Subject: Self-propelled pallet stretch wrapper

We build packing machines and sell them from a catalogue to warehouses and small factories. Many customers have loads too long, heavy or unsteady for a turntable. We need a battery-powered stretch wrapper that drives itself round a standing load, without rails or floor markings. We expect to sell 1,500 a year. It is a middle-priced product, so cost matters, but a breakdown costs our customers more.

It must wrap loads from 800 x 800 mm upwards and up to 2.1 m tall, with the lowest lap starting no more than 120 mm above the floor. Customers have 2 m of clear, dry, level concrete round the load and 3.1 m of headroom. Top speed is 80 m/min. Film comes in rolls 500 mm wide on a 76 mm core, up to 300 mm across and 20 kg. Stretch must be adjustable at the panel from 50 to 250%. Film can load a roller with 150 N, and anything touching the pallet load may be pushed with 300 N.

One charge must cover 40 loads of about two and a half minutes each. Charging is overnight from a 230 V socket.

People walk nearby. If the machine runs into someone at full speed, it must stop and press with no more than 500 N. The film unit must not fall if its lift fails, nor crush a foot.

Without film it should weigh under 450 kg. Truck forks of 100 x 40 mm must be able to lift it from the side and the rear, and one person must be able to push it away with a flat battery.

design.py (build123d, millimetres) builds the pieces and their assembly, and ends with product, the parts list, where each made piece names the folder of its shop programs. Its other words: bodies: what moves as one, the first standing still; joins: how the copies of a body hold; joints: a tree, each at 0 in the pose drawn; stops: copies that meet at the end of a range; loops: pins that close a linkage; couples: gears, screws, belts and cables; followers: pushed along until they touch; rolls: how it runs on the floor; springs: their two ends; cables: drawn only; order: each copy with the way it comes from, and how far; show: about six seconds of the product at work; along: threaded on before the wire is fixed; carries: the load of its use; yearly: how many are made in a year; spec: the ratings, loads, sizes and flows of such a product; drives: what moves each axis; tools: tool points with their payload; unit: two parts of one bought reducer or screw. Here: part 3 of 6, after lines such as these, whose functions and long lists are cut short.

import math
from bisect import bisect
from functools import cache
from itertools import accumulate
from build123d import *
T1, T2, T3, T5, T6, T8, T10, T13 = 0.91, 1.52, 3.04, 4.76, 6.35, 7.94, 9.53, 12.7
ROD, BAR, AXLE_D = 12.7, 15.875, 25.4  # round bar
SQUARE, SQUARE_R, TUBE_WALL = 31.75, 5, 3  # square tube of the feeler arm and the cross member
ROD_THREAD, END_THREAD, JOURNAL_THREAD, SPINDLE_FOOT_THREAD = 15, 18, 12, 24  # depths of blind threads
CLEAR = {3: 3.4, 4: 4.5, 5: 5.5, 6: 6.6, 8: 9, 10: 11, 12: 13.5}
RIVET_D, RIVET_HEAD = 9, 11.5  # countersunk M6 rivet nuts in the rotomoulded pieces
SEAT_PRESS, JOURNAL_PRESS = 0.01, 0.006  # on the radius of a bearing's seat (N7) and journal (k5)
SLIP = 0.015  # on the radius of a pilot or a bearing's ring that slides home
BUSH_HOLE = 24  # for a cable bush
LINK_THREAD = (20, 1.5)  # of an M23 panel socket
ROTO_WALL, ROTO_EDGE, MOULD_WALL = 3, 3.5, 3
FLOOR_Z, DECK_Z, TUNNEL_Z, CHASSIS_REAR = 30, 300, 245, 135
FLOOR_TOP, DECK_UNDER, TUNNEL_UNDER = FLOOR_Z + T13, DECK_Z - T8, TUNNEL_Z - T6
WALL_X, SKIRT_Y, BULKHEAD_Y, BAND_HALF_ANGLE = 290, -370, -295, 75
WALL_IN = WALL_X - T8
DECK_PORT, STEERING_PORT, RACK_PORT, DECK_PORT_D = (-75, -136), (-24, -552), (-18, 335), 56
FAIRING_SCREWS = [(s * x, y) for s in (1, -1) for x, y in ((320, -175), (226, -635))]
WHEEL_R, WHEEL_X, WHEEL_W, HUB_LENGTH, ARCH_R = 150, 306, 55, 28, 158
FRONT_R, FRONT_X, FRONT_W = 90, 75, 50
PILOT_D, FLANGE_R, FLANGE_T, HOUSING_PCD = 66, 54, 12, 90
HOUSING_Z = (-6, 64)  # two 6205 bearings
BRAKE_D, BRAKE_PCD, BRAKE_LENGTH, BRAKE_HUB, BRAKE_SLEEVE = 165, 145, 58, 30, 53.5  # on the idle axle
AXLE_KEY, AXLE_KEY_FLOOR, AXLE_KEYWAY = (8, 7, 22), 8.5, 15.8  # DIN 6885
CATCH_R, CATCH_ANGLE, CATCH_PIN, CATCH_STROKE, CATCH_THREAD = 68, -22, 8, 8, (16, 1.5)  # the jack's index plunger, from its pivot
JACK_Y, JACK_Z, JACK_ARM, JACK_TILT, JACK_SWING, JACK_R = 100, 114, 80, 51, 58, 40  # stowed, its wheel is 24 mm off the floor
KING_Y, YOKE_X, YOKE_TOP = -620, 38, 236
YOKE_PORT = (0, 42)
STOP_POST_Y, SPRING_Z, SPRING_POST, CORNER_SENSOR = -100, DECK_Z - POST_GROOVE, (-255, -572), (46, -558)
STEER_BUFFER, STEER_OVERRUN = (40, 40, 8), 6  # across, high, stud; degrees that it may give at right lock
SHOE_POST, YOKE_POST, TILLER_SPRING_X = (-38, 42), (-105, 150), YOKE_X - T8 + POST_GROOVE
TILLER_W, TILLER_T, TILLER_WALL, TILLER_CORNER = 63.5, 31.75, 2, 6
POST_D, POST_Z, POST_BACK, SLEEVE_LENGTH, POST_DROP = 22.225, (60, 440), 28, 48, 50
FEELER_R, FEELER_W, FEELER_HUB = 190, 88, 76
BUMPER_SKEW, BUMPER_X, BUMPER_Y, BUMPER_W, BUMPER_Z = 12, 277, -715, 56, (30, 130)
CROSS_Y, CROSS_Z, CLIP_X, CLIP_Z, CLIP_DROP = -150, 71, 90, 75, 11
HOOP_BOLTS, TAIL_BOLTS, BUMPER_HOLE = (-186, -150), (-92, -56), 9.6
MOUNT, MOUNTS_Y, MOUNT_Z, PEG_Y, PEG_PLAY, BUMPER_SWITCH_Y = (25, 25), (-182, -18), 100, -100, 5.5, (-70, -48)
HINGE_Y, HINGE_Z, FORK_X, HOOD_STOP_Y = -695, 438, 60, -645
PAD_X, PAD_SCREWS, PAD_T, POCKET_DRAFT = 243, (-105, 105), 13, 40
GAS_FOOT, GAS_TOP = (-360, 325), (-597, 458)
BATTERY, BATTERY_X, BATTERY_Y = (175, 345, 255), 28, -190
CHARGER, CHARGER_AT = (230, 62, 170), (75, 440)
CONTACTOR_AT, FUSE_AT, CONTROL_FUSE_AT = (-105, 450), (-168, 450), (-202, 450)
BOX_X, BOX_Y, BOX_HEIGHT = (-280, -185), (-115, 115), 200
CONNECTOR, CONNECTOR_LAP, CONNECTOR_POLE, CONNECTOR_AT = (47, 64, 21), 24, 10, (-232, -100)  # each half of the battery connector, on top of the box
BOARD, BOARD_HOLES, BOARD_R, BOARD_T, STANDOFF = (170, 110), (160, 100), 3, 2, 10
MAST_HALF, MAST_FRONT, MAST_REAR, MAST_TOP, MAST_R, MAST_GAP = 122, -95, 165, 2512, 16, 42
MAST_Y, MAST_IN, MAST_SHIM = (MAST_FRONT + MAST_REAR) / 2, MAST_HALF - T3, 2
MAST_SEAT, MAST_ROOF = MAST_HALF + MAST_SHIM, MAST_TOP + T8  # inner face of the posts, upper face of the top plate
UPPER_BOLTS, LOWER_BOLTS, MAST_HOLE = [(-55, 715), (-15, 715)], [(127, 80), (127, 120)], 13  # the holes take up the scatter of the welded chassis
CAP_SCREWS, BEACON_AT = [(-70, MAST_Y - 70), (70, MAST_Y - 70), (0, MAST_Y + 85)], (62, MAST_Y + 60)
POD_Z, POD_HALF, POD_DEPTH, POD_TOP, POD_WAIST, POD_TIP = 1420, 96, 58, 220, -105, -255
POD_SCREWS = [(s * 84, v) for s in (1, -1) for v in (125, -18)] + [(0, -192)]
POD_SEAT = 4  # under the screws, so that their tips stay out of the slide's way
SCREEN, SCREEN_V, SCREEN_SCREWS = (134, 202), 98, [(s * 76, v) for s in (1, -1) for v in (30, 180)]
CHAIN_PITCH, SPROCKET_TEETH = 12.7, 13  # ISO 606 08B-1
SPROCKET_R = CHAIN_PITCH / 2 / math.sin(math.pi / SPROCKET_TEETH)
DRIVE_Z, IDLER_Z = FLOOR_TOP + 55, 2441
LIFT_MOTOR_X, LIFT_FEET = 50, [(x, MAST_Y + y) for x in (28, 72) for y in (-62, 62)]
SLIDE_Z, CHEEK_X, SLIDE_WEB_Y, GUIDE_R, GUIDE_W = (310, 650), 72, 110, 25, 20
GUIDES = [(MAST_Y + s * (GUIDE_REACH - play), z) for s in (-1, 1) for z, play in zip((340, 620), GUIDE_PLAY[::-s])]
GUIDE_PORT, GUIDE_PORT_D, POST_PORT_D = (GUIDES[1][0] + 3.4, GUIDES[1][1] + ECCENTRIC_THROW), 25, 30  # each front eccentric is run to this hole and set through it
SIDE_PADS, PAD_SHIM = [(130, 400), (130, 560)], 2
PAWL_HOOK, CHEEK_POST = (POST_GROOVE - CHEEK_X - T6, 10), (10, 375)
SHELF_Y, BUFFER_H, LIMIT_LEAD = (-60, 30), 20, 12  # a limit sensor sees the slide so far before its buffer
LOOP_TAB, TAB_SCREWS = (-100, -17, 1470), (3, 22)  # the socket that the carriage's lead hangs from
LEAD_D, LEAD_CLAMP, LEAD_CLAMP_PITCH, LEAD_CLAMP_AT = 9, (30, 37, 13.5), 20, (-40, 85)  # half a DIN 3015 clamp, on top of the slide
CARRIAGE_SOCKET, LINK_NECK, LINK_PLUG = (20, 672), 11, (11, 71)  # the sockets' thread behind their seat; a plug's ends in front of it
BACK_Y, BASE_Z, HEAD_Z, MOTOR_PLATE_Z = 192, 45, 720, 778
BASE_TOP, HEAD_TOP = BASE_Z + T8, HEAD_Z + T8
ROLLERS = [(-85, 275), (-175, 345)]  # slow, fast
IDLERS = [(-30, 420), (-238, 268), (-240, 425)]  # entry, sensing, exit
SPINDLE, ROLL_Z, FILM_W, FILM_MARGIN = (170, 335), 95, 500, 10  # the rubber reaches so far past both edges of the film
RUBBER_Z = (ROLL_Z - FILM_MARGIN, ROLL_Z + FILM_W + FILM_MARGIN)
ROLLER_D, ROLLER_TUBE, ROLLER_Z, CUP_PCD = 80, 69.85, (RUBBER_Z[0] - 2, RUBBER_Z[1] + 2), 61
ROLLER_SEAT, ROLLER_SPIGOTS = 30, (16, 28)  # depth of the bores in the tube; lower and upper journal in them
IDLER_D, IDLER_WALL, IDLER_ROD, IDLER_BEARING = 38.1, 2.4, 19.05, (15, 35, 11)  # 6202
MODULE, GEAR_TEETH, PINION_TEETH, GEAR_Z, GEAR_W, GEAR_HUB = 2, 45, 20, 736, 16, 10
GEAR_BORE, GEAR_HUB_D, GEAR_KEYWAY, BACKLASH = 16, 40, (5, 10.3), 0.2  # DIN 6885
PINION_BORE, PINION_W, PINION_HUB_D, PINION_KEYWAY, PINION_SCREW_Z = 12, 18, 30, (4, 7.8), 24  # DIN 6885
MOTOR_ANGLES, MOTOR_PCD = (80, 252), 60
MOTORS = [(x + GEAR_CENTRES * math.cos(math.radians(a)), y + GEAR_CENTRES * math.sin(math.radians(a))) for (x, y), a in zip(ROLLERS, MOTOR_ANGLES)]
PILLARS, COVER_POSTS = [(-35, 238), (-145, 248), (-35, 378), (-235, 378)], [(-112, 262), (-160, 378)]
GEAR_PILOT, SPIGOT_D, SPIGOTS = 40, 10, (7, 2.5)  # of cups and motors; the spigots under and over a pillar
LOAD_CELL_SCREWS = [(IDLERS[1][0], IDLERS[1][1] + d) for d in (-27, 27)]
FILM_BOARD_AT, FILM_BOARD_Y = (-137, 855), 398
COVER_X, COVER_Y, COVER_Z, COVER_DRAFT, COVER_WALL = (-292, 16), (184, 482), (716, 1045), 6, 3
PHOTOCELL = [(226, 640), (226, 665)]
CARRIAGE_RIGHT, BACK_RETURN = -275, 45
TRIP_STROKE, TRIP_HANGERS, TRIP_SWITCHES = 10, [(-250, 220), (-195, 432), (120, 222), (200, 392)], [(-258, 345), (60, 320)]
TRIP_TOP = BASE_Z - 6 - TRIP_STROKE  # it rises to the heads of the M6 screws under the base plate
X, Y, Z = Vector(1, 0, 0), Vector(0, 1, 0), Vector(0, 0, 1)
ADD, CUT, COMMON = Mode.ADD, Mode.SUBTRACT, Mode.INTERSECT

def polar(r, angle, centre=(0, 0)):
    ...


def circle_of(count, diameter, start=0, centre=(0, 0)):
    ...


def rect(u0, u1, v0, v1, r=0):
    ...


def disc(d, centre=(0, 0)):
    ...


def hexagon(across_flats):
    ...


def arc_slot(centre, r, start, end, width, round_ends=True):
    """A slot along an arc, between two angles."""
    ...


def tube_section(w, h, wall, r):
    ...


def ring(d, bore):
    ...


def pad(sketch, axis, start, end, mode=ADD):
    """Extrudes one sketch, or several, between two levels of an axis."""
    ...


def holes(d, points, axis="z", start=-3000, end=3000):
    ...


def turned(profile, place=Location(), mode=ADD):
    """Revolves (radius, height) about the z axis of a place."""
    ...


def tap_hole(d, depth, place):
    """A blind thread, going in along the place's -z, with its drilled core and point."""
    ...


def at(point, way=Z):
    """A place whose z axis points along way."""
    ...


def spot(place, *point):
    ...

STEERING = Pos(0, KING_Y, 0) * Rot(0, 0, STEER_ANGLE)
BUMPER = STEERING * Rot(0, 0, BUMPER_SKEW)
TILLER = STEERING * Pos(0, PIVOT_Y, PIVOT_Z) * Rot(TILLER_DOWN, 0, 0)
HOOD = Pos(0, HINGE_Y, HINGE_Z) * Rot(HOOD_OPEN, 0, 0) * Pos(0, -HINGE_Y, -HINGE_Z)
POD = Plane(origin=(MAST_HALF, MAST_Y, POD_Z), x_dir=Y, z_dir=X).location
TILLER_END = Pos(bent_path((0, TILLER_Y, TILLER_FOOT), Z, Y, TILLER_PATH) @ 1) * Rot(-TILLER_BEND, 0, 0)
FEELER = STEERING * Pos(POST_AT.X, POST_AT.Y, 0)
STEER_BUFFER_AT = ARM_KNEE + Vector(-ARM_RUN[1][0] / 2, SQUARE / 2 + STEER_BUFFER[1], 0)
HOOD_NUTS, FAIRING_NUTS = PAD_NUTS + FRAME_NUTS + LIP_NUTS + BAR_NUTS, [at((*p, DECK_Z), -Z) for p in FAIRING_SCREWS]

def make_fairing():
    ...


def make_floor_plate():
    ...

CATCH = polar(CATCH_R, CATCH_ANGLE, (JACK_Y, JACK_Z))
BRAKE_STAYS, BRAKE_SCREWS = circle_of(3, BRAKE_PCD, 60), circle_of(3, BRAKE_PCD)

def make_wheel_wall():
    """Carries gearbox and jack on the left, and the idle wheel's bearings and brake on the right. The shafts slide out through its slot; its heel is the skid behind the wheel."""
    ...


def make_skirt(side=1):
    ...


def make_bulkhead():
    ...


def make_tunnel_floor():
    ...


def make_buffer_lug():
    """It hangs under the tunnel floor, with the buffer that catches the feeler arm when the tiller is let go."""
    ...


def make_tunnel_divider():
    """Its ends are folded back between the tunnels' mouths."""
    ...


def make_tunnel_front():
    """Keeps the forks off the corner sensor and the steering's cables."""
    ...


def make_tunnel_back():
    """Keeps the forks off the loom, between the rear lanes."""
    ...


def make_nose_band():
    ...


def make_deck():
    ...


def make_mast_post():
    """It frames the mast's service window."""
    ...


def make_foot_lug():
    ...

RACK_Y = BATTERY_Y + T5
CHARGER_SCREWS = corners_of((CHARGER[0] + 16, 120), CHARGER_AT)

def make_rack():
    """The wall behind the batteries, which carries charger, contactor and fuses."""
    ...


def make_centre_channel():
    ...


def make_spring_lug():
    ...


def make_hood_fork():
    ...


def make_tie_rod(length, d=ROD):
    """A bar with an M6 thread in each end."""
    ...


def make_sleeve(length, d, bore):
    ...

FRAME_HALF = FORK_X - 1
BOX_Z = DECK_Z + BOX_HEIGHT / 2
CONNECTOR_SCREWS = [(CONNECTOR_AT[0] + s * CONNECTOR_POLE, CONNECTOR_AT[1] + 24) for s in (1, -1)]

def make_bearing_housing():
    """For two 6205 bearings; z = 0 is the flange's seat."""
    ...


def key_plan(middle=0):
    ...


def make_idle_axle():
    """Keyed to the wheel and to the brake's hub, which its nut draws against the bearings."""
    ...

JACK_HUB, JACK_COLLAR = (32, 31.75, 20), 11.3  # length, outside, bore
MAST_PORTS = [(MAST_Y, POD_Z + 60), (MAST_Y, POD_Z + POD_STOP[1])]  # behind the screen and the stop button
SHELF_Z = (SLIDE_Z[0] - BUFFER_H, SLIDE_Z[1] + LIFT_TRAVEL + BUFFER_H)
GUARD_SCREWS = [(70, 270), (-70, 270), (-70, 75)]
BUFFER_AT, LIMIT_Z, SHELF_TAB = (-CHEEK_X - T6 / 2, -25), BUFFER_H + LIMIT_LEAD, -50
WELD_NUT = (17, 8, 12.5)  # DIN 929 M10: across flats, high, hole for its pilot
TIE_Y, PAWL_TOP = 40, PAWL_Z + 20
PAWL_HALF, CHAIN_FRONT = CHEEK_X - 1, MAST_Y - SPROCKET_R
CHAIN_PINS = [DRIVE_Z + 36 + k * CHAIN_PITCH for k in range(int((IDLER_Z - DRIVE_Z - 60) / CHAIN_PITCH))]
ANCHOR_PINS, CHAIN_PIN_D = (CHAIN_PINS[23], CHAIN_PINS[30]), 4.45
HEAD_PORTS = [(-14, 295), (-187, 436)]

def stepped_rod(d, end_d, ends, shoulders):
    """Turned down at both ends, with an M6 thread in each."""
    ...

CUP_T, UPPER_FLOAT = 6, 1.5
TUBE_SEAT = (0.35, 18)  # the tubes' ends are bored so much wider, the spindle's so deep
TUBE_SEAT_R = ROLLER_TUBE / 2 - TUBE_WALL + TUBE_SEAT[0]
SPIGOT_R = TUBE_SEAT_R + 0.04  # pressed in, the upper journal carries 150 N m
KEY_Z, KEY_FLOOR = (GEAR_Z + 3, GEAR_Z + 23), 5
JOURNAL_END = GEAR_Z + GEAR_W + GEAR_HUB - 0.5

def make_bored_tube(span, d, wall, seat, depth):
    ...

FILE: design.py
def make_upper_journal():
    """Its cone leads the film onto the roller. Above the bearing's seat it is relieved."""
    z, seat, r, end = ROLLER_Z[1], HEAD_Z - CUP_T - UPPER_FLOAT - 12, ROLLER_TUBE / 2, ROLLER_Z[1] - ROLLER_SPIGOTS[1]
    with BuildPart() as journal:
        turned([(0, end), (SPIGOT_R - 1, end), (SPIGOT_R, end + 1), (SPIGOT_R, z), (r - 0.4, z), (r - 0.4, z + 8), (13, z + 78), (13, seat), (10 + JOURNAL_PRESS, seat), (10 + JOURNAL_PRESS, seat + 12),
                (9.8, seat + 13), (9.8, GEAR_Z), (7.99, GEAR_Z), (7.99, JOURNAL_END - 0.5), (7.5, JOURNAL_END), (0, JOURNAL_END)])
        tap_hole(6, JOURNAL_THREAD, at((0, 0, JOURNAL_END)))
        pad(rect(-2.5, 2.5, *KEY_Z, 2.5), "x", KEY_FLOOR, 10, CUT)  # DIN 6885 key 5 x 5
    return journal.part


def gear_outline(teeth):
    """Involute teeth of 20 degrees, with a tooth on +x."""
    pitch = MODULE * teeth / 2
    base, root, tip = pitch * math.cos(math.radians(20)), pitch - 1.25 * MODULE, pitch + MODULE
    involute = lambda r: math.tan(a := math.acos(min(base / r, 1))) - a
    half = lambda r: math.degrees((math.pi * MODULE - BACKLASH) / 4 / pitch + involute(pitch) - involute(r))
    start, edges = max(base, root), []
    radii = (start, (start + tip) / 2, tip)
    for k in range(teeth):
        a = k * 360 / teeth
        up, down = [polar(r, a - half(r)) for r in radii], [polar(r, a + half(r)) for r in radii[::-1]]
        edges += [Edge.make_three_point_arc(*up), Edge.make_line(up[2], down[0]), Edge.make_three_point_arc(*down)]
        gap = [down[2], *([polar(root, a + half(start)), polar(root, a + 360 / teeth - half(start))] if base > root else []), polar(start, a + 360 / teeth - half(start))]
        edges += [Edge.make_line(p, q) for p, q in zip(gap, gap[1:])]
    return Face(Wire(edges))


def keyway(width, reach):
    return pad(rect(0, reach, -width / 2, width / 2), "z", -1, 40, CUT)


def make_roller_gear():
    with BuildPart() as gear:
        pad(gear_outline(GEAR_TEETH), "z", 0, GEAR_W)
        pad(disc(GEAR_HUB_D), "z", GEAR_W, GEAR_W + GEAR_HUB)
        holes(GEAR_BORE, [(0, 0)])
        keyway(*GEAR_KEYWAY)
    return gear.part


def make_pinion():
    with BuildPart() as pinion:
        pad(gear_outline(PINION_TEETH), "z", 0, PINION_W)
        pad(disc(PINION_HUB_D), "z", PINION_W, PINION_W + 12)
        holes(PINION_BORE, [(0, 0)])
        keyway(*PINION_KEYWAY)
        holes(5, [(0, PINION_SCREW_Z)], "y", 0, 20)
    return pinion.part


IDLER_Z_RANGE = (BASE_TOP + 8, HEAD_Z - 9)
IDLER_SEATS = (IDLER_Z_RANGE[0], IDLER_Z_RANGE[1] - IDLER_BEARING[2])


def make_idler_tube():
    return make_bored_tube(IDLER_Z_RANGE, IDLER_D, IDLER_WALL, IDLER_BEARING[1] / 2 - SEAT_PRESS, IDLER_BEARING[2])


def make_idler_rod():
    """The upper bearing stands on its shoulder; the lower one has 0.3 mm to spare."""
    return stepped_rod(IDLER_ROD, IDLER_BEARING[0], (BASE_TOP, HEAD_Z), (IDLER_SEATS[0] + IDLER_BEARING[2] + 0.3, IDLER_SEATS[1]))


SPINDLE_PIN, SPINDLE_TOP, CORE_R = AXLE_D, 505, 37.75  # film core of 76 mm
SPINDLE_TUBE = (ROLL_Z + 20, SPINDLE_TOP - 60)


def make_spindle_pin():
    with BuildPart() as pin:
        pad(disc(SPINDLE_PIN), "z", BASE_TOP, SPINDLE_TOP + 0.5)
        tap_hole(10, SPINDLE_FOOT_THREAD, at((0, 0, BASE_TOP), -Z))
        tap_hole(8, END_THREAD, at((0, 0, SPINDLE_TOP + 0.5)))
    return pin.part


def make_spindle_tube():
    return make_bored_tube(SPINDLE_TUBE, ROLLER_TUBE, TUBE_WALL, TUBE_SEAT_R, TUBE_SEAT[1])


def make_spindle_foot():
    bore, r, z = SPINDLE_PIN / 2 + 0.12, SPIGOT_R, SPINDLE_TUBE[0]
    with BuildPart() as foot:
        turned([(bore, BASE_TOP), (22, BASE_TOP), (22, ROLL_Z - 18), (56, ROLL_Z - 8), (56, ROLL_Z - 1), (55, ROLL_Z), (CORE_R, ROLL_Z), (CORE_R, z - 2), (CORE_R - 2, z), (r, z), (r, z + 13), (r - 1, z + 15), (bore, z + 15)])
    return foot.part


def make_spindle_nose():
    bore, r, z = SPINDLE_PIN / 2 + 0.12, SPIGOT_R, SPINDLE_TUBE[1]
    with BuildPart() as nose:
        turned([(bore, z - 15), (r - 1, z - 15), (r, z - 13), (r, z), (CORE_R - 1, z), (CORE_R, z + 1), (CORE_R, z + 30), (24, SPINDLE_TOP), (bore, SPINDLE_TOP)])
    return nose.part


# Standard parts
SCREW_HEADS = {  # across, high, key
    "cap": {4: (7, 4, 3), 5: (8.5, 5, 4), 6: (10, 6, 5), 8: (13, 8, 6), 10: (16, 10, 8)},
    "button": {3: (5.7, 1.65, 2), 4: (7.6, 2.2, 2.5), 5: (9.5, 2.75, 3), 6: (10.5, 3.3, 4), 8: (14, 4.4, 5), 10: (17.5, 5.5, 6)},
    "tapping": {3.9: (7.4, 3.2, 3)}}
NUTS = {6: (10, 5.2), 8: (13, 6.8), 10: (16, 8.4), 12: (18, 10.8), 16: (24, 14.8), 20: (30, 18)}  # across flats, high
SHOULDERS = {8: (6, 11, 13, 5.5, 4), 12: (10, 16, 18, 9, 6), 16: (12, 18, 24, 11, 8)}  # ISO 7379: thread, its length, head, its height, key


@cache
def screw(kind, d, length):
    tip = [(0, -length), (0.1 * d, -length), (d / 2, 0.8 * d - length)] if kind == "tapping" else [(0, -length), (d / 2 - 0.5, -length), (d / 2, 0.5 - length)]
    with BuildPart() as part:
        if kind == "hex":
            turned([*tip, (d / 2, 0), (0, 0)])
            pad(hexagon(NUTS[d][0]), "z", 0, 0.65 * d)
        else:
            across, high, key = SCREW_HEADS[kind][d]
            side, crown = (0.9, 0.45) if kind == "cap" else (0.3, 0.28) if kind == "button" else (0.55, 0.33)
            turned([*tip, (d / 2, 0), (across / 2, 0), (across / 2, high * side), (across * crown, high), (0, high)])
            pad(hexagon(key), "z", high * 0.45, high, CUT)
    return part.part


@cache
def shoulder_screw(d, length):
    thread, long, head, high, key = SHOULDERS[d]
    with BuildPart() as part:
        turned([(0, -length - long), (thread / 2, -length - long), (thread / 2, -length), (d / 2 - 0.02, -length), (d / 2 - 0.02, 0), (head / 2, 0), (head / 2, high - 0.6), (head / 2 - 0.6, high), (0, high)])
        pad(hexagon(key), "z", high * 0.45, high, CUT)
    return part.part


@cache
def nut(d, kind="lock"):
    flats, high = NUTS[d]
    with BuildPart() as part:
        pad(hexagon(flats), "z", 0, d / 2 if kind == "thin" else high)
        if kind == "lock":
            turned([(0, high), (0.47 * flats, high), (0.4 * flats, high + 0.3 * d), (0, high + 0.3 * d)])
        holes(d, [(0, 0)])
    return part.part


@cache
def washer(bore, d, t):
    """Also a bearing's ring, a clinch standoff or a round nut."""
    with BuildPart() as part:
        pad(ring(d, bore), "z", 0, t)
    return part.part


def stud(d, length):
    with BuildPart() as part:
        pad(disc(d), "z", -length, 0)
    return part.part


def round_part(profile):
    with BuildPart() as part:
        turned(profile)
    return part.part


def parallel_key():
    with BuildPart() as key:
        pad(rect(-2.5, 2.5, *KEY_Z, 2.5), "x", KEY_FLOOR, KEY_FLOOR + 5)
    return key.part


def rivet_nut():
    """As set: its body has swollen behind the wall."""
    r, wall = RIVET_D / 2, ROTO_WALL
    return round_part([(3.3, 0), (RIVET_HEAD / 2, 0), (r, r - RIVET_HEAD / 2), (r, -wall), (r + 1.5, -wall - 0.2), (r + 1.5, -wall - 1.5), (r, -wall - 2), (r, -13), (3, -13), (3, -5), (3.3, -5)])


def cable_bush(hole=BUSH_HOLE):
    r = hole / 2
    return round_part([(r - 2, 2), (r + 3, 2), (r + 3, 0), (r + 0.04, 0), (r + 0.04, -T5), (r - 2, -T5)])


def blanking_plug():
    """Its barb snaps in behind the post, in the shims' gap."""
    r, behind = POST_PORT_D / 2 - 0.1, -T8 - 0.1
    return round_part([(0, 1.5), (r + 2, 1.5), (r + 2, 0), (r, 0), (r, behind), (r + 0.5, behind), (r - 0.4, behind - 1.6), (r - 1.2, behind - 1.6), (r - 1.2, 0), (0, 0)])


def axle_key():
    with BuildPart() as key:
        pad(key_plan(), "x", AXLE_KEY_FLOOR, AXLE_KEY_FLOOR + AXLE_KEY[1])
    return key.part


def weld_nut():
    flats, high, hole = WELD_NUT
    with BuildPart() as part:
        pad(hexagon(flats), "z", 0, high)
        pad(disc(hole - 0.1), "z", -1.1, 0)
        holes(10, [(0, 0)])
    return part.part


def cable_clip():
    """Its screw stands on the origin, and its cable lies along x."""
    with BuildPart() as clip:
        pad(rect(-5, 5, -CLIP_DROP, 5, 1), "z", 0, 1.6)
        pad(disc(6, (-CLIP_DROP, 3)), "x", -5, 5)
        holes(4.1, [(-CLIP_DROP, 3)], "x")
        holes(CLEAR[4], [(0, 0)])
    return clip.part

def lead_clamp():
    """One half; the lead lies along x, in the face z = 0."""
    long, wide, high = LEAD_CLAMP
    with BuildPart() as half:
        pad(rect(-long / 2, long / 2, -wide / 2, wide / 2, 3), "z", -high, 0)
        holes(LEAD_D, [(0, 0)], "x")
        holes(CLEAR[6], [(0, d * LEAD_CLAMP_PITCH) for d in (-0.5, 0.5)])
    return half.part


def link_socket():
    """M23, for a single hole; z = 0 is its seat."""
    with BuildPart() as socket:
        turned([(0, -LINK_NECK), (LINK_THREAD[0] / 2, -LINK_NECK), (LINK_THREAD[0] / 2, 0), (11.5, 0), (11.5, 23), (0, 23)])
        pad(hexagon(25), "z", 0, 3)
    return socket.part


def link_plug():
    """Its coupling nut is turned by hand, and its tail grips the lead."""
    mouth, tail = LINK_PLUG
    return round_part([(0, 23), (11.5, 23), (11.5, mouth), (13, mouth), (13, 33), (11.5, 34), (11.5, tail - 16), (12.5, tail - 16), (12.5, tail - 4), (8, tail), (0, tail)])


CATCH_NOSE = -18.8  # from the wheel wall's outer face


def catch_body():
    r, pin = CATCH_THREAD[0] / 2, CATCH_PIN / 2 + 0.05
    with BuildPart() as body:
        pad(disc(2 * r), "z", CATCH_NOSE, 9)
        pad(hexagon(19), "z", 9, 17)
        holes(2 * pin, [(0, 0)])
        holes(11.2, [(0, 0)], "z", -10, CATCH_STROKE - 8)
    return body.part


def catch_pin():
    """Its own spring presses it in."""
    r, tip = CATCH_PIN / 2, CATCH_NOSE - CATCH_STROKE
    return round_part([(0, tip), (r - 0.8, tip), (r, tip + 0.8), (r, -10), (5.5, -10), (5.5, -8), (r, -8), (r, 17), (8, 17), (8, 28), (12.5, 31), (12.5, 38, 3), (0, 38)])


def rubber_mount():
    """Its stud points to -z."""
    r, high = MOUNT[0] / 2, MOUNT[1]
    return round_part([(0, -6), (3, -6), (3, 0), (r, 0), (r, high), (3, high), (3, high - 9), (0, high - 9)])


def grommet():
    return round_part([(12, -3), (19, -3), (19, 0), (16, 0), (16, T2), (18, T2), (16, T2 + 3), (12, T2 + 3)])


def flanged_bush():
    return round_part([(8.05, -T8), (9, -T8), (9, 0), (12, 0), (12, 1), (8.05, 1)])


def buffer(d=25, high=BUFFER_H, stud=6):
    return round_part([(0, -10), (stud / 2, -10), (stud / 2, 0), (d / 2, 0), (d / 2, high - 3), (d / 2 - 2.5, high), (0, high)])


def star_knob():
    with BuildPart() as knob:
        turned([(0, 0), (3, 0), (4, 1), (4, 16), (9, 16), (9, 26), (20, 28), (20, 38), (17, 41), (0, 41)])
        holes(12, circle_of(5, 44))
    return knob.part


def tiller_cap():
    wall = TILLER_WALL - 0.04  # its ribs press in the tube
    with BuildPart() as cap:
        pad(rect(-TILLER_W / 2, TILLER_W / 2, -TILLER_T / 2, TILLER_T / 2, TILLER_CORNER), "z", 0, 6)
        fillet(cap.edges().group_by(Axis.Z)[-1], 3)
        pad(tube_section(TILLER_W - 2 * wall, TILLER_T - 2 * wall, 3, TILLER_CORNER - wall), "z", -18, 0)
    return cap.part


# Bought wheels, each a tyre on its centre, about z from the hub's inner face

def rear_tyre():
    return round_part([(132, 0), (WHEEL_R, 0, 9), (WHEEL_R, WHEEL_W - 3, 9), (132, WHEEL_W - 3)])


def rear_centre():
    with BuildPart() as centre:
        turned([(12.5, 0), (34, 0), (34, 20), (122, 20), (122, 0), (132, 0), (132, WHEEL_W - 3), (139, WHEEL_W - 3), (137, WHEEL_W), (26, WHEEL_W), (23, HUB_LENGTH), (12.5, HUB_LENGTH)])
        pad(rect(-AXLE_KEY[0] / 2, AXLE_KEY[0] / 2, 0, AXLE_KEYWAY), "z", -1, WHEEL_W, CUT)  # DIN 6885
        pad([arc_slot(polar(150, a), 108, a + 132, a + 222, 5) for a in (30, 150, 270)], "z", WHEEL_W - 1.5, WHEEL_W, CUT)
    return centre.part


def front_tyre():
    return round_part([(68, 2), (FRONT_R, 2, 10), (FRONT_R, FRONT_W - 2, 10), (68, FRONT_W - 2)])


def front_centre():
    with BuildPart() as centre:
        turned([(10.03, 0), (20, 0), (22, 20), (60, 20), (62, 2), (68, 2), (68, FRONT_W - 2), (62, FRONT_W - 2), (60, 30), (22, 30), (20, FRONT_W), (10.03, FRONT_W)])
        holes(18, circle_of(6, 84))
    return centre.part


def feeler_tyre():
    z0, z1 = (FEELER_HUB - FEELER_W) / 2, (FEELER_HUB + FEELER_W) / 2
    grooves = [p for z in (22, 32.5, 43, 53.5) for p in ((FEELER_R, z - 1.2), (FEELER_R - 3, z - 1), (FEELER_R - 3, z + 1), (FEELER_R, z + 1.2))]
    return round_part([(104, 8), (112, 8), (122, z0, 20), (FEELER_R - 12, z0, 30), (FEELER_R, 19), *grooves, (FEELER_R, 57), (FEELER_R - 12, z1, 30), (122, z1, 20), (112, FEELER_HUB - 8), (104, FEELER_HUB - 8)])


def feeler_rim():
    with BuildPart() as rim:
        turned([(8.53, 0), (24, 0), (24, 36), (98, 36), (100, 3), (112, 3), (112, 8), (104, 8), (104, FEELER_HUB - 8), (112, FEELER_HUB - 8), (112, FEELER_HUB - 3), (100, FEELER_HUB - 3), (98, 40), (24, 40), (24, FEELER_HUB), (8.53, FEELER_HUB)])
        pad([Rot(0, 0, a) * rect(22, 102, -2.5, 2.5) for a in range(0, 360, 30)], "z", 6, FEELER_HUB - 6)
        pad(ring(128, 120), "z", 8, FEELER_HUB - 8)
    return rim.part


def jack_wheel():
    return round_part([(8.05, 0), (14, 0), (14, 2), (JACK_R, 2, 4), (JACK_R, 27.5, 4), (14, 27.5), (14, 29.5), (8.05, 29.5)])


# Worm gearmotors: the output lies along x and the motor points to -y
TRACTION = dict(wheel=42, offset=-52, half=40, motor=50, start=-66, length=154)
HOIST = dict(wheel=30, offset=40, half=35, motor=38, start=-58, length=150)
TRACTION_AT, HOIST_AT = Pos(WALL_IN - 57, 0, WHEEL_R), Pos(LIFT_MOTOR_X, MAST_Y, DRIVE_Z)


def on_worm(size):
    return at((0, 0, size["offset"]), -Y)


def gear_case(size):
    wheel, half, start = size["wheel"], size["half"], -size["start"]
    with BuildPart() as case:
        pad(disc(2 * wheel + 38), "x", -half, half)
        turned([(0, 12 - start), (wheel * 0.8, 12 - start), (wheel * 0.8, start - 8), (size["motor"], start - 8), (size["motor"], start), (0, start)], on_worm(size))
        if size is TRACTION:
            turned([(0, half), (FLANGE_R, half), (FLANGE_R, 57), (PILOT_D / 2, 57), (PILOT_D / 2, 63), (0, 63)], at((0, 0, 0), X))
            holes(8, circle_of(4, HOUSING_PCD, 45), "x", 42, 58)
        else:
            pad(rect(-32, 32, -72, 72, 6), "z", FLOOR_TOP - DRIVE_Z, FLOOR_TOP - DRIVE_Z + 8)
            holes(6, [(x - LIFT_MOTOR_X, y - MAST_Y) for x, y in LIFT_FEET], "z", -60, -40)
        holes(2 * wheel + 6, [(0, 0)], "x", -15, 15)
        holes(32.1, [(0, 0)], "x", *((8 - half, 70) if size is TRACTION else (-70, half - 8)))
        turned([(0, -42), (8.05, -42), (8.05, -26), (13, -26), (13, 26), (8.05, 26), (8.05, start), (0, start)], on_worm(size), CUT)
    return case.part


def worm_wheel(size):
    with BuildPart() as output:
        pad(disc(2 * size["wheel"]), "x", -14.5, 14.5)
        if size is TRACTION:
            hub = WHEEL_X - TRACTION_AT.position.X
            turned([(0, -30), (16, -30), (16, hub), (12.48, hub), (12.48, hub + HUB_LENGTH - 1), (8, hub + HUB_LENGTH - 1), (8, hub + 53), (0, hub + 53)], at((0, 0, 0), X))
            pad(rect(-4, 4, 0, 15.5), "x", hub + 2, hub + HUB_LENGTH - 3)
        else:
            turned([(0, -25), (16, -25), (16, LIFT_MOTOR_X - 9), (9, LIFT_MOTOR_X - 9), (9, LIFT_MOTOR_X + 26), (0, LIFT_MOTOR_X + 26)], at((0, 0, 0), -X))
            pad(rect(-3, 3, 0, 11.5), "x", -LIFT_MOTOR_X - 22, 5 - LIFT_MOTOR_X)
    return output.part


def motor_stator(size):
    r, a, b = size["motor"], -size["start"], size["length"] - size["start"]
    with BuildPart() as stator:
        turned([(8.05, a), (r, a), (r, b - 3), (r - 3, b), (8.05, b), (8.05, b - 14), (r - 6, b - 14), (r - 6, b - 40), (0.64 * r + 0.6, b - 40), (0.64 * r + 0.6, a + 24), (r - 6, a + 24), (r - 6, a + 12), (8.05, a + 12)], on_worm(size))
    return stator.part


def armature(size):
    r, a, b = 0.64 * size["motor"], -size["start"], size["length"] - size["start"]
    with BuildPart() as rotor:
        turned([(0, -41), (8, -41), (8, -25.5), (9.5, -25.5), (9.5, 25.5), (8, 25.5), (8, a + 24), (r, a + 24), (r, b - 40), (16, b - 40), (16, b - 18), (8, b - 18), (8, b + 50), (0, b + 50)], on_worm(size))
    return rotor.part


def motor_brake(size):
    r, b = size["motor"] - 5, size["length"] - size["start"]
    with BuildPart() as brake:
        turned([(8.2, b), (r, b), (r, b + 7), (r - 5, b + 7), (r - 5, b + 13), (r, b + 13), (r, b + 36), (8.2, b + 36)], on_worm(size))
    return brake.part


def motor_encoder(size):
    b = size["length"] - size["start"] + 36
    with BuildPart() as encoder:
        turned([(8.2, b), (26, b), (26, b + 18), (24, b + 20), (0, b + 20), (0, b + 15), (8.2, b + 15)], on_worm(size))
    return encoder.part


BRAKE_FACE = BRAKE_SLEEVE + T10


def wheel_brake():
    """z = 0 lies on its plate."""
    r = BRAKE_D / 2
    with BuildPart() as brake:
        turned([(35, 0), (r, 0), (r, 9), (r - 4, 9), (r - 4, 20), (r, 20), (r, BRAKE_LENGTH - 2), (r - 2, BRAKE_LENGTH), (28, BRAKE_LENGTH), (28, 20), (63, 20), (63, 9), (35, 9)])
        pad(arc_slot((0, 0), r + 2, -90, 90, 6, round_ends=False), "z", 26, 46)
        turned([(0, r), (5, r), (5, 135), (12, 140), (12, 160, 6), (0, 160)], at((0, 0, 36), X))
        holes(CLEAR[8], BRAKE_SCREWS)
    return brake.part


def brake_rotor():
    """The hub's nose touches only the bearing's inner ring."""
    disc_z = BRAKE_FACE - HOUSING_Z[1] + 9.3
    with BuildPart() as rotor:
        turned([(12.52, 0), (16.5, 0), (16.5, 1.5), (26, 1.5), (26, disc_z), (62, disc_z), (62, disc_z + 10.4), (26, disc_z + 10.4), (26, BRAKE_HUB), (12.52, BRAKE_HUB)])
        keyway(AXLE_KEY[0], AXLE_KEYWAY)
    return rotor.part


def sprocket(bore, hub):
    with BuildPart() as wheel:
        pad(disc(2 * SPROCKET_R + 5), "x", -3.6, 3.6)
        holes(9.4, circle_of(SPROCKET_TEETH, 2 * SPROCKET_R + 0.8), "x")
        pad(disc(2 * SPROCKET_R - 11.9), "x", -hub, 9)
        holes(bore, [(0, 0)], "x")
        if hub > 9:
            pad(rect(-3, 3, 0, 11.8), "x", -30, 10, CUT)  # DIN 6885
            holes(6, [(-17, 0)], "y", 0, 40)
    return wheel.part


def chain():
    loop = lambda r: rect(MAST_Y - r, MAST_Y + r, DRIVE_Z - r, IDLER_Z + r, r)
    rollers = [(MAST_Y + s * SPROCKET_R, z) for s in (1, -1) for z in CHAIN_PINS if s > 0 or not ANCHOR_PINS[0] <= z <= ANCHOR_PINS[1]]
    with BuildPart() as part:
        for x in (-8, 4):
            pad(Face(loop(SPROCKET_R + 5.9).outer_wire(), [loop(SPROCKET_R - 5.9).outer_wire()]), "x", x, x + 4)
        pad([Pos(p) * hexagon(7.6) for p in rollers], "x", -4, 4)
        pad([disc(CHAIN_PIN_D, (CHAIN_FRONT, z)) for z in ANCHOR_PINS], "x", -4, 4)
    return part.part


# Film motors: z = 0 is the gearbox's face

def film_motor():
    with BuildPart() as motor:
        turned([(6.05, -2.5), (GEAR_PILOT / 2 - SLIP, -2.5), (GEAR_PILOT / 2 - SLIP, 0), (36, 0), (36, 58), (40, 58), (40, 196), (37, 200), (0, 200), (0, 21), (15, 21), (15, 11.5), (6.05, 11.5)])
        holes(5, circle_of(4, MOTOR_PCD, 45), "z", 0, 12)
    return motor.part


def film_motor_shaft():
    end = GEAR_Z - 1 - MOTOR_PLATE_Z - T3
    with BuildPart() as shaft:
        turned([(0, end), (5.99, end), (5.99, 12), (14, 12), (14, 20.5), (0, 20.5)])
        pad(rect(0, 7.5, -2, 2), "z", end + 2, end + 26)
    return shaft.part


def film_encoder():
    return round_part([(0, 200), (26, 200), (26, 220), (24, 222), (0, 222)])


def load_cell():
    """It holds the sensing roller's rod, and measures along the line of its screws, as the film pulls."""
    with BuildPart() as cell:
        pad(rect(-10, 10, -36, 36, 9), "z", 0, 8)
        pad(disc(36), "z", 0, 22)
        pad(disc(24), "z", 0, 1, CUT)
        pad(disc(12), "z", -T8, 3)
        holes(CLEAR[6], [(x - IDLERS[1][0], y - IDLERS[1][1]) for x, y in (IDLERS[1], *LOAD_CELL_SCREWS)])
    return cell.part


def photocell():
    (y, z0), (_, z1) = PHOTOCELL
    with BuildPart() as cell:
        pad(rect(y - 18, y + 8, z0 - 7, z1 + 7, 2), "x", CARRIAGE_RIGHT - 14, CARRIAGE_RIGHT)
        pad([disc(8, (y - 10, z)) for z in (z0 + 6, z1 - 6)], "x", CARRIAGE_RIGHT - 15.5, CARRIAGE_RIGHT - 13)
        holes(CLEAR[4], PHOTOCELL, "x")
    return cell.part


# Supply and controls
TERMINAL_Y, TERMINAL_H, LUG_H = BATTERY[1] / 2 - 32, 18, 7
CONTACTOR, MAIN_FUSE, CONTROL_FUSE = (50, 46), (30, 26), (22, 26)  # wide, deep


def battery_case():
    w, long, high = BATTERY
    with BuildPart() as case:
        pad(rect(-w / 2, w / 2, -long / 2, long / 2, 6), "z", 0, high - 28)
    return case.part


def battery_lid():
    w, long, high = BATTERY
    with BuildPart() as lid:
        pad(rect(-w / 2, w / 2, -long / 2, long / 2, 6), "z", high - 28, high)
        pad([disc(26, (0, y)) for y in range(-100, 101, 40)], "z", high, high + 9)
        pad([disc(18, (0, s * TERMINAL_Y)) for s in (1, -1)], "z", high, high + TERMINAL_H)
    return lid.part


def terminal_boot():
    """It grips the post; the lead leaves along x."""
    with BuildPart() as boot:
        turned([(0, 0), (12, 0), (12, TERMINAL_H + 3, 4), (0, TERMINAL_H + 3)])
        pad(disc(13, (0, LUG_H)), "x", 0, 28)
        holes(17.4, [(0, 0)], "z", 0, TERMINAL_H)
        holes(8.6, [(0, LUG_H)], "x", 0, 30)
    return boot.part


def connector_half(screwed=False):
    """Its leads leave at y = 0; the two halves are alike, and lap over each other."""
    w, long, high = CONNECTOR
    with BuildPart() as half:
        pad(rect(-w / 2, w / 2, 0, high, 3), "y", 0, long)
        pad(rect(-w, w, *((high / 2, high) if screwed else (0, high / 2))), "y", long - CONNECTOR_LAP, long, CUT)
        holes(CLEAR[6], [(x - CONNECTOR_AT[0], y - CONNECTOR_AT[1]) for x, y in CONNECTOR_SCREWS])
    return half.part


def charger():
    """Its back lies on y = 0."""
    w, deep, high = CHARGER
    with BuildPart() as unit:
        pad(rect(-w / 2, w / 2, -high / 2, high / 2, 3), "y", 0, deep)
        pad(rect(-w / 2 - 16, w / 2 + 16, -70, 70), "y", 0, 2)
        holes(CLEAR[5], [(x - CHARGER_AT[0], z - CHARGER_AT[1]) for x, z in CHARGER_SCREWS], "y")
        pad([rect(x, x + 4, 12, deep - 12) for x in range(-90, 50, 10)], "z", high / 2 - 2, high / 2, CUT)
        pad(rect(66, 91, 22, 39, 2), "z", high / 2 - 16, high / 2, CUT)  # IEC 60320 C14
    return unit.part


def switchgear(w, deep):
    """Contactor or fuse holder, with a stud above and below; its back lies on y = 0."""
    with BuildPart() as unit:
        pad(rect(-w / 2, w / 2, -36, 36, 5), "y", 0, deep)
        pad(rect(-10, 10, -58, 58, 4), "y", 0, 2)
        pad([disc(8, (0, z)) for z in (-22, 22)], "y", deep, deep + 10)
        holes(CLEAR[5], [(0, -50), (0, 50)], "y")
    return unit.part


def stud_cover(w, deep):
    """It clips over both studs; its gates pass a lead, but no finger."""
    with BuildPart() as cover:
        pad(rect(-w / 2, w / 2, -36, 36, 5), "y", deep, deep + 12)
        pad(rect(1.5 - w / 2, w / 2 - 1.5, -34.5, 34.5, 3.5), "y", deep, deep + 10.5, CUT)
        for gate in (rect(-4.5, 4.5, -40, 40), *(rect(-w, w, z - 4.5, z + 4.5) for z in (-22, 22))):
            pad(gate, "y", deep, deep + 10, CUT)
    return cover.part


def bumper_switch():
    """Its slots set the plunger just behind the peg; its back lies on x = 0."""
    tip = PEG_Y + BAR / 2 + 0.1
    with BuildPart() as switch:
        pad(rect(tip + 10, tip + 58, -15, 15, 3), "x", -16, 0)
        pad(disc(8, (-8, 0)), "y", tip, tip + 10)
        pad([rect(y - 4.5, y + 4.5, -2.25, 2.25, 2.2) for y in BUMPER_SWITCH_Y], "x", -16, 0, CUT)
    return switch.part


TRIP_SWITCH_Z = (BASE_Z - 4, BASE_TOP + 16)


def trip_switch():
    """Its plunger stands on the trip plate."""
    low, high = TRIP_SWITCH_Z
    return round_part([(3.05, low), (6, low), (6, high), (0, high), (0, high - 8), (3.05, high - 8)])


def trip_plunger():
    return round_part([(0, TRIP_TOP), (2, TRIP_TOP), (3, TRIP_TOP + 1), (3, TRIP_SWITCH_Z[0] + 8), (0, TRIP_SWITCH_Z[0] + 8)])


def touchscreen():
    w, h = SCREEN
    with BuildPart() as unit:
        pad(rect(-w / 2, w / 2, -h / 2, h / 2, 4), "z", POD_DEPTH - 36, POD_DEPTH + 1.5)
        pad([rect(-82, 82, v - SCREEN_V - 9, v - SCREEN_V + 9, 3) for _, v in SCREEN_SCREWS[:2]], "z", POD_DEPTH - 16, POD_DEPTH - 13)
        holes(CLEAR[4], [(u, v - SCREEN_V) for u, v in SCREEN_SCREWS])
        pad(rect(-44, 44, -77, 77), "z", POD_DEPTH + 0.5, POD_DEPTH + 2, CUT)
    return unit.part


def screen_glass():
    with BuildPart() as glass:
        pad(rect(-44, 44, -77, 77), "z", POD_DEPTH + 0.5, POD_DEPTH + 1.5)
    return glass.part


def push_button():
    return round_part([(0, -42), (10, -42), (10, -16), (11, -16), (11, 0), (14.5, 0), (14.5, 7), (11.5, 8), (11.5, 10), (0, 11)])


def stop_button():
    return round_part([(0, -42), (10, -42), (10, -16), (11, -16), (11, 0), (14.5, 0), (14.5, 12), (11, 12), (11, 18), (20, 20), (20, 29, 4), (0, 33)])


def main_switch():
    with BuildPart() as switch:
        turned([(0, -26), (7, -26), (7, -12), (8, -12), (8, 0), (13, 0), (13, 5), (0, 5)])
        pad(rect(-11, 11, -3.5, 3.5, 3), "z", 5, 18)
    return switch.part


def travel_button():
    """It snaps in behind its plate."""
    return round_part([(0, -20), (7.5, -20), (8.65, -T2 - 0.1), (8.1, -T2 - 0.1), (8.1, 0), (10.5, 0), (10.5, 3), (7.5, 4), (0, 5)])


def beacon():
    return round_part([(0, -14), (10, -14), (10, 0), (31, 0), (31, 14), (29, 14), (27, 82, 24), (0, 82)])


def gas_cylinder():
    """Along z from its eye. It is the upper end, so that its oil lies on the rod's seal and brakes the hood as it opens."""
    with BuildPart() as cylinder:
        turned([(0, 9), (4.5, 9), (4.5, 20), (9, 22), (9, 232), (4.05, 232), (4.05, 30), (0, 30)])
        pad(ring(24, ROD + 0.2), "x", -5, 5)
    return cylinder.part


def gas_rod():
    """Along -z from its eye."""
    with BuildPart() as rod:
        pad(disc(8), "z", -230, -9)
        pad(ring(22, 8.1), "x", -4.8, 4.8)
    return rod.part


# Places
def in_line(a, b):
    """A place at a whose z axis points to b."""
    return at(a, (Vector(b) - Vector(a)).normalized())


SIDES = (1, -1)
KINGPIN_AT, IDLE_AT = Pos(0, KING_Y, DECK_Z), at((-WALL_IN, 0, WHEEL_R), X)
KINGPIN, IDLE_AXLE, BRAKE_AT = STEERING * Pos(0, 0, DECK_Z), IDLE_AT * Rot(0, 0, -90), IDLE_AT * Pos(0, 0, BRAKE_FACE)
SPINDLE_SEATS = [KINGPIN_AT * Pos(0, 0, HOUSING_Z[1]), IDLE_AT * Pos(0, 0, HOUSING_Z[1] + BRAKE_HUB)]
REAR_WHEELS = [at((WHEEL_X, 0, WHEEL_R), X), at((-WHEEL_X, 0, WHEEL_R), -X)]
FRONT_WHEELS = [STEERING * at((s * FRONT_X, 0, FRONT_R), s * X) for s in SIDES]
FEELER_WHEEL = FEELER * Pos(0, 0, POST_Z[1] - FEELER_HUB - 0.5)
KNOB_WAY = Rot(0, 0, -20)
JACK_X = WALL_IN - JACK_COLLAR - 0.35 - T8
JACK_AT, CATCH_AT = at((WALL_IN, JACK_Y, JACK_Z), -X), at((WALL_X, *CATCH), X)
JACK_END = JACK_AT * Pos(0, 0, JACK_COLLAR + JACK_HUB[0] + 0.7)
BATTERIES = [Pos(s * (BATTERY_X + BATTERY[0] / 2), BATTERY_Y - BATTERY[1] / 2, DECK_Z) for s in SIDES]
BATTERY_TOP, BOX_TOP = DECK_Z + BATTERY[2], DECK_Z + BOX_HEIGHT
PLUS_POSTS, MINUS_POSTS = ([battery * Pos(0, y, BATTERY[2]) * Rot(0, 0, a) for battery, (y, a) in zip(BATTERIES, posts)]
                           for posts in (((-TERMINAL_Y, 180), (TERMINAL_Y, 180)), ((TERMINAL_Y, 90), (-TERMINAL_Y, 0))))
BATTERY_SOCKET = Pos(*CONNECTOR_AT, BOX_TOP)
BATTERY_PLUG = BATTERY_SOCKET * Pos(0, 2 * CONNECTOR[1] - CONNECTOR_LAP, 0) * Rot(0, 0, 180)
CONTACTOR_SEAT, FUSE_SEAT, CONTROL_FUSE_SEAT = (Pos(x, RACK_Y, z) for x, z in (CONTACTOR_AT, FUSE_AT, CONTROL_FUSE_AT))
LINKS = [at(Vector(LOOP_TAB) - Z * T13, -Z), at((CARRIAGE_SOCKET[0], BACK_Y, CARRIAGE_SOCKET[1]), -Y)]
LEAD_Z = SLIDE_Z[1] + LEAD_CLAMP[2]
SHELVES = [Pos(0, sum(SHELF_Y) / 2, SHELF_Z[0]), Pos(0, sum(SHELF_Y) / 2, SHELF_Z[1]) * Rot(180, 0, 0)]
SENSOR_LENGTH, LIMIT_LENGTH, SENSOR_GAP = 72, 45, 2
SENSORS = [at((*CORNER_SENSOR, YOKE_TOP + SENSOR_GAP), -Z), *(shelf * at((SENSOR_GAP - CHEEK_X, 0, LIMIT_Z), -X) for shelf in SHELVES)]
BUMPER_SIDES = [BUMPER * Pos(0, 0, MOUNT_Z) * Rot(0, a, 0) for a in (0, 180)]
CLIP_SEATS = [BUMPER * at((s * CLIP_X, CROSS_Y - SQUARE / 2, CLIP_Z), -Y) for s in SIDES]
GUIDE_PLACES = [at((s * (CHEEK_X + T6), y, z), s * X) * Rot(0, 0, 90 - 90 * s) for s in SIDES for y, z in GUIDES]
PAD_PLACES = [at((s * (CHEEK_X + T6), *p), s * X) for s in SIDES for p in SIDE_PADS]
MAST_BOLTS = [(s, y, z) for s in SIDES for y, z in (*UPPER_BOLTS, *LOWER_BOLTS)]
CUPS = [Pos(*p, BASE_TOP) for p in ROLLERS] + [Pos(*p, HEAD_Z) * Rot(0, 180, 0) for p in ROLLERS]
GEARS = [Pos(*p, 0) * Rot(0, 0, a) for p, a in zip(ROLLERS, MOTOR_ANGLES)]
PINIONS = [Pos(*p, 0) * Rot(0, 0, a + 180 + 180 / PINION_TEETH) for p, a in zip(MOTORS, MOTOR_ANGLES)]
MOTOR_TOP = MOTOR_PLATE_Z + T3
ROLLER_BEARINGS = [p * Pos(0, 0, CUP_T + gap) for p, gap in zip(CUPS, (0, 0, UPPER_FLOAT, UPPER_FLOAT))]
IDLER_BEARINGS = [Pos(*p, z) for p in IDLERS for z in IDLER_SEATS]
PILLAR_SEATS = [at((*p, z), way) for z, way in ((MOTOR_TOP, Z), (HEAD_Z, -Z)) for p in PILLARS]
TRIP_SEATS = [Pos(*p, BASE_TOP) for p in TRIP_HANGERS]
MAIN_BOARD = Plane(origin=(BOX_X[1] - STANDOFF, 10, BOX_Z), x_dir=-Y, z_dir=-X).location
FILM_BOARD = Plane(origin=(FILM_BOARD_AT[0], FILM_BOARD_Y - T3 + STANDOFF, FILM_BOARD_AT[1]), x_dir=-X, z_dir=Y).location
BUTTON_FACE = TILLER * TILLER_END * Plane(origin=(0, -TILLER_T / 2, 0), x_dir=X, z_dir=-Y).location
GAS_ENDS = (Vector(0, *GAS_FOOT), spot(HOOD, 0, *GAS_TOP))
GAS_WAY = (GAS_ENDS[1] - GAS_ENDS[0]).normalized()
FRAME_IN = FRAME_HALF - T5
FAIRING_SEATS, COVER_SEATS = [at((*p, DECK_UNDER), -Z) for p in FAIRING_SCREWS], [Pos(*p, COVER_Z[1]) for p in COVER_POSTS]
GUARD_SEATS = [at((x, MAST_REAR + T2, z), Y) for x, z in GUARD_SCREWS]
POD_SEATS, CAP_SEATS = [POD * Pos(*p, POD_SEAT) for p in POD_SCREWS], [Pos(*p, MAST_ROOF + MOULD_WALL) for p in CAP_SCREWS]
BUMPER_SEATS = [BUMPER * at((s * (BUMPER_X + BUMPER_W / 2 + T1 * (y in HOOP_BOLTS)), y, CROSS_Z), s * X) for s, ys in ((1, HOOP_BOLTS + TAIL_BOLTS), (-1, HOOP_BOLTS)) for y in ys]

# Tension springs: ends, how far short of these the drawn tube stops, wire, outside diameter, coils, free length inside the hooks
# The hooks go round the posts, 35, 24 and 17 mm further than the tube. So stretched, the springs pull 170 to 720 N, 225 to 455 N and 85 to 145 N,
# and bend their hooks with 1290, 1100 and 1120 MPa at most.
SPRINGS = {
    "Steering spring": ((Vector(*SPRING_POST, SPRING_Z), spot(STEERING, 0, STOP_POST_Y, SPRING_Z)), (7.25, 13), 5, 44, 25, 198),
    "Tiller spring": ((spot(STEERING, TILLER_SPRING_X, *YOKE_POST), spot(TILLER, TILLER_SPRING_X, *SHOE_POST)), (7.2, 7.2), 3.5, 20, 37, 168),
    "Arrester spring": ((Vector(PAWL_HOOK[0], *CHEEK_POST), Vector(*PAWL_HOOK, PAWL_TOP - T5)), (6.5, 0.9), 2.2, 16, 27, 86)}


def spring_length(name):
    (a, b), posts, *_ = SPRINGS[name]
    return (b - a).length - sum(posts)


def make_spring(name):
    wire, outer = SPRINGS[name][2:4]
    return make_sleeve(spring_length(name), outer, outer - 2 * wire)


def spring_place(name):
    return in_line(*SPRINGS[name][0]) * Pos(0, 0, SPRINGS[name][1][0])


# Lengths of bar and tube: length, outside, bore
STOCK = {
    "Hood rod": (2 * FORK_X, ROD), "Gas spring rod": (2 * FRAME_IN, ROD), "Lid post": (BOX_X[1] - BOX_X[0] - T2, ROD),
    "Cover post": (COVER_Z[1] - COVER_WALL - MOTOR_TOP, ROD), "Trip sleeve": (BASE_TOP - TRIP_TOP, 9.525, 6.725),
    "Rod sleeve": (FRAME_IN - 5.3, 19.05, 13.25), "Jack hub": JACK_HUB, "Bumper sleeve": (BUMPER_W, 9.525, 6.725), "Pad sleeve": (PAD_T, 9.525, 6.725), "Tiller sleeve": (TILLER_T, ROD, 9.1),
    "Bearing spacer": (HOUSING_Z[1] - HOUSING_Z[0] - 30, 31.75, 25.65), "Brake sleeve": (BRAKE_SLEEVE, BAR, 9.875),
    "Roller rubber": (RUBBER_Z[1] - RUBBER_Z[0], ROLLER_D, ROLLER_TUBE + 0.1)}


@cache
def make_stock(name):
    return make_sleeve(*STOCK[name]) if len(STOCK[name]) == 3 else make_tie_rod(*STOCK[name])


def copies(piece, places):
    return [place * piece for place in places]


if __name__ == "__main__":
    assembly = Compound(children=[
        make_floor_plate(),  # Floor plate-1
        *copies(make_wheel_wall(), [Pos(WALL_IN, 0, 0), Pos(-WALL_X, 0, 0)]),  # Wheel wall
        make_skirt(1),  # Left skirt-1
        make_skirt(-1),  # Right skirt-1
        make_bulkhead(),  # Bulkhead-1
        make_tunnel_floor(),  # Tunnel floor-1

        Pos(STEER_BUFFER_AT.X, STEER_BUFFER_AT.Y, 0) * make_buffer_lug(),  # Buffer lug-1
        at(STEER_BUFFER_AT, -Y) * buffer(*STEER_BUFFER),  # Steering buffer-1
        make_tunnel_divider(),  # Tunnel divider-1
        make_tunnel_front(),  # Tunnel front-1
        make_tunnel_back(),  # Tunnel back-1
        make_nose_band(),  # Nose band-1
        make_deck(),  # Deck-1
        *copies(make_mast_post(), [Pos(MAST_SEAT, 0, 0), Pos(-MAST_SEAT - T8, 0, 0)]),  # Mast post
        *copies(make_foot_lug(), [Pos(MAST_SEAT, 0, 0), Pos(-MAST_SEAT - T8, 0, 0)]),  # Foot lug
        make_rack(),  # Electrics wall-1
        make_centre_channel(),  # Centre channel-1
        Pos(5, 0, 0) * make_spring_lug(),  # Gas spring lug-1
        *copies(make_hood_fork(), [Pos(FORK_X, 0, 0), Pos(-FORK_X - T6, 0, 0)]),  # Hood fork
        make_fairing(),  # Fairing-1
        *copies(rivet_nut(), FAIRING_NUTS + [HOOD * p for p in HOOD_NUTS]),  # Rivet nut
        *copies(washer(6.4, 18, 1.6), FAIRING_SEATS + BUMPER_SEATS + COVER_SEATS + TRIP_SEATS),  # Wide washer
        *copies(screw("button", 6, 25), [p * Pos(0, 0, 1.6) for p in FAIRING_SEATS]),  # Fairing screw
        *copies(cable_bush(), [at((RACK_PORT[0], RACK_Y, RACK_PORT[1]), Y), Pos(*STEERING_PORT, DECK_Z), *(Pos(*p, HEAD_TOP) for p in HEAD_PORTS),
                               *(at((MAST_HALF, *p), X) for p in MAST_PORTS), Pos(*BEACON_AT, MAST_ROOF), STEERING * Pos(*YOKE_PORT, YOKE_TOP)]),  # Cable bush
        Pos(*DECK_PORT, DECK_Z) * cable_bush(DECK_PORT_D),  # Loom bush-1
        *copies(link_socket(), LINKS),  # Link socket
        *copies(link_plug(), LINKS),  # Link plug

        TRACTION_AT * gear_case(TRACTION),  # Traction gearbox-1
        TRACTION_AT * worm_wheel(TRACTION),  # Traction output shaft-1
        TRACTION_AT * motor_stator(TRACTION),  # Traction motor stator-1
        TRACTION_AT * armature(TRACTION),  # Traction motor rotor-1
        TRACTION_AT * motor_brake(TRACTION),  # Traction brake-1
        TRACTION_AT * motor_encoder(TRACTION),  # Traction encoder-1
        *copies(make_bearing_housing(), [KINGPIN_AT, IDLE_AT]),  # Bearing housing
        *copies(screw("cap", 8, 20), [at((*p, DECK_UNDER), -Z) for p in circle_of(4, HOUSING_PCD, 45, (0, KING_Y))]
                + [at((s * WALL_X, *p), s * X) for s in (-1, 1) for p in circle_of(4, HOUSING_PCD, 45, (0, WHEEL_R))]),  # Thread-locked flange screw
        *copies(washer(34, 52, 15), [p * Pos(0, 0, z) for p in (KINGPIN_AT, IDLE_AT) for z in (HOUSING_Z[0], HOUSING_Z[1] - 15)]),  # Bearing 6205 outer ring
        *copies(washer(25, 33.6, 15), [p * Pos(0, 0, z) for p in (KINGPIN_AT, IDLE_AT) for z in (HOUSING_Z[0], HOUSING_Z[1] - 15)]),  # Bearing 6205 inner ring
        *copies(make_stock("Bearing spacer"), [p * Pos(0, 0, HOUSING_Z[0] + 15) for p in (KINGPIN_AT, IDLE_AT)]),  # Bearing spacer
        *copies(washer(21, 33, 3), SPINDLE_SEATS),  # Bearing washer
        *copies(nut(20), [p * Pos(0, 0, 3) for p in SPINDLE_SEATS]),  # Bearing nut
        IDLE_AXLE * make_idle_axle(),  # Idle axle-1
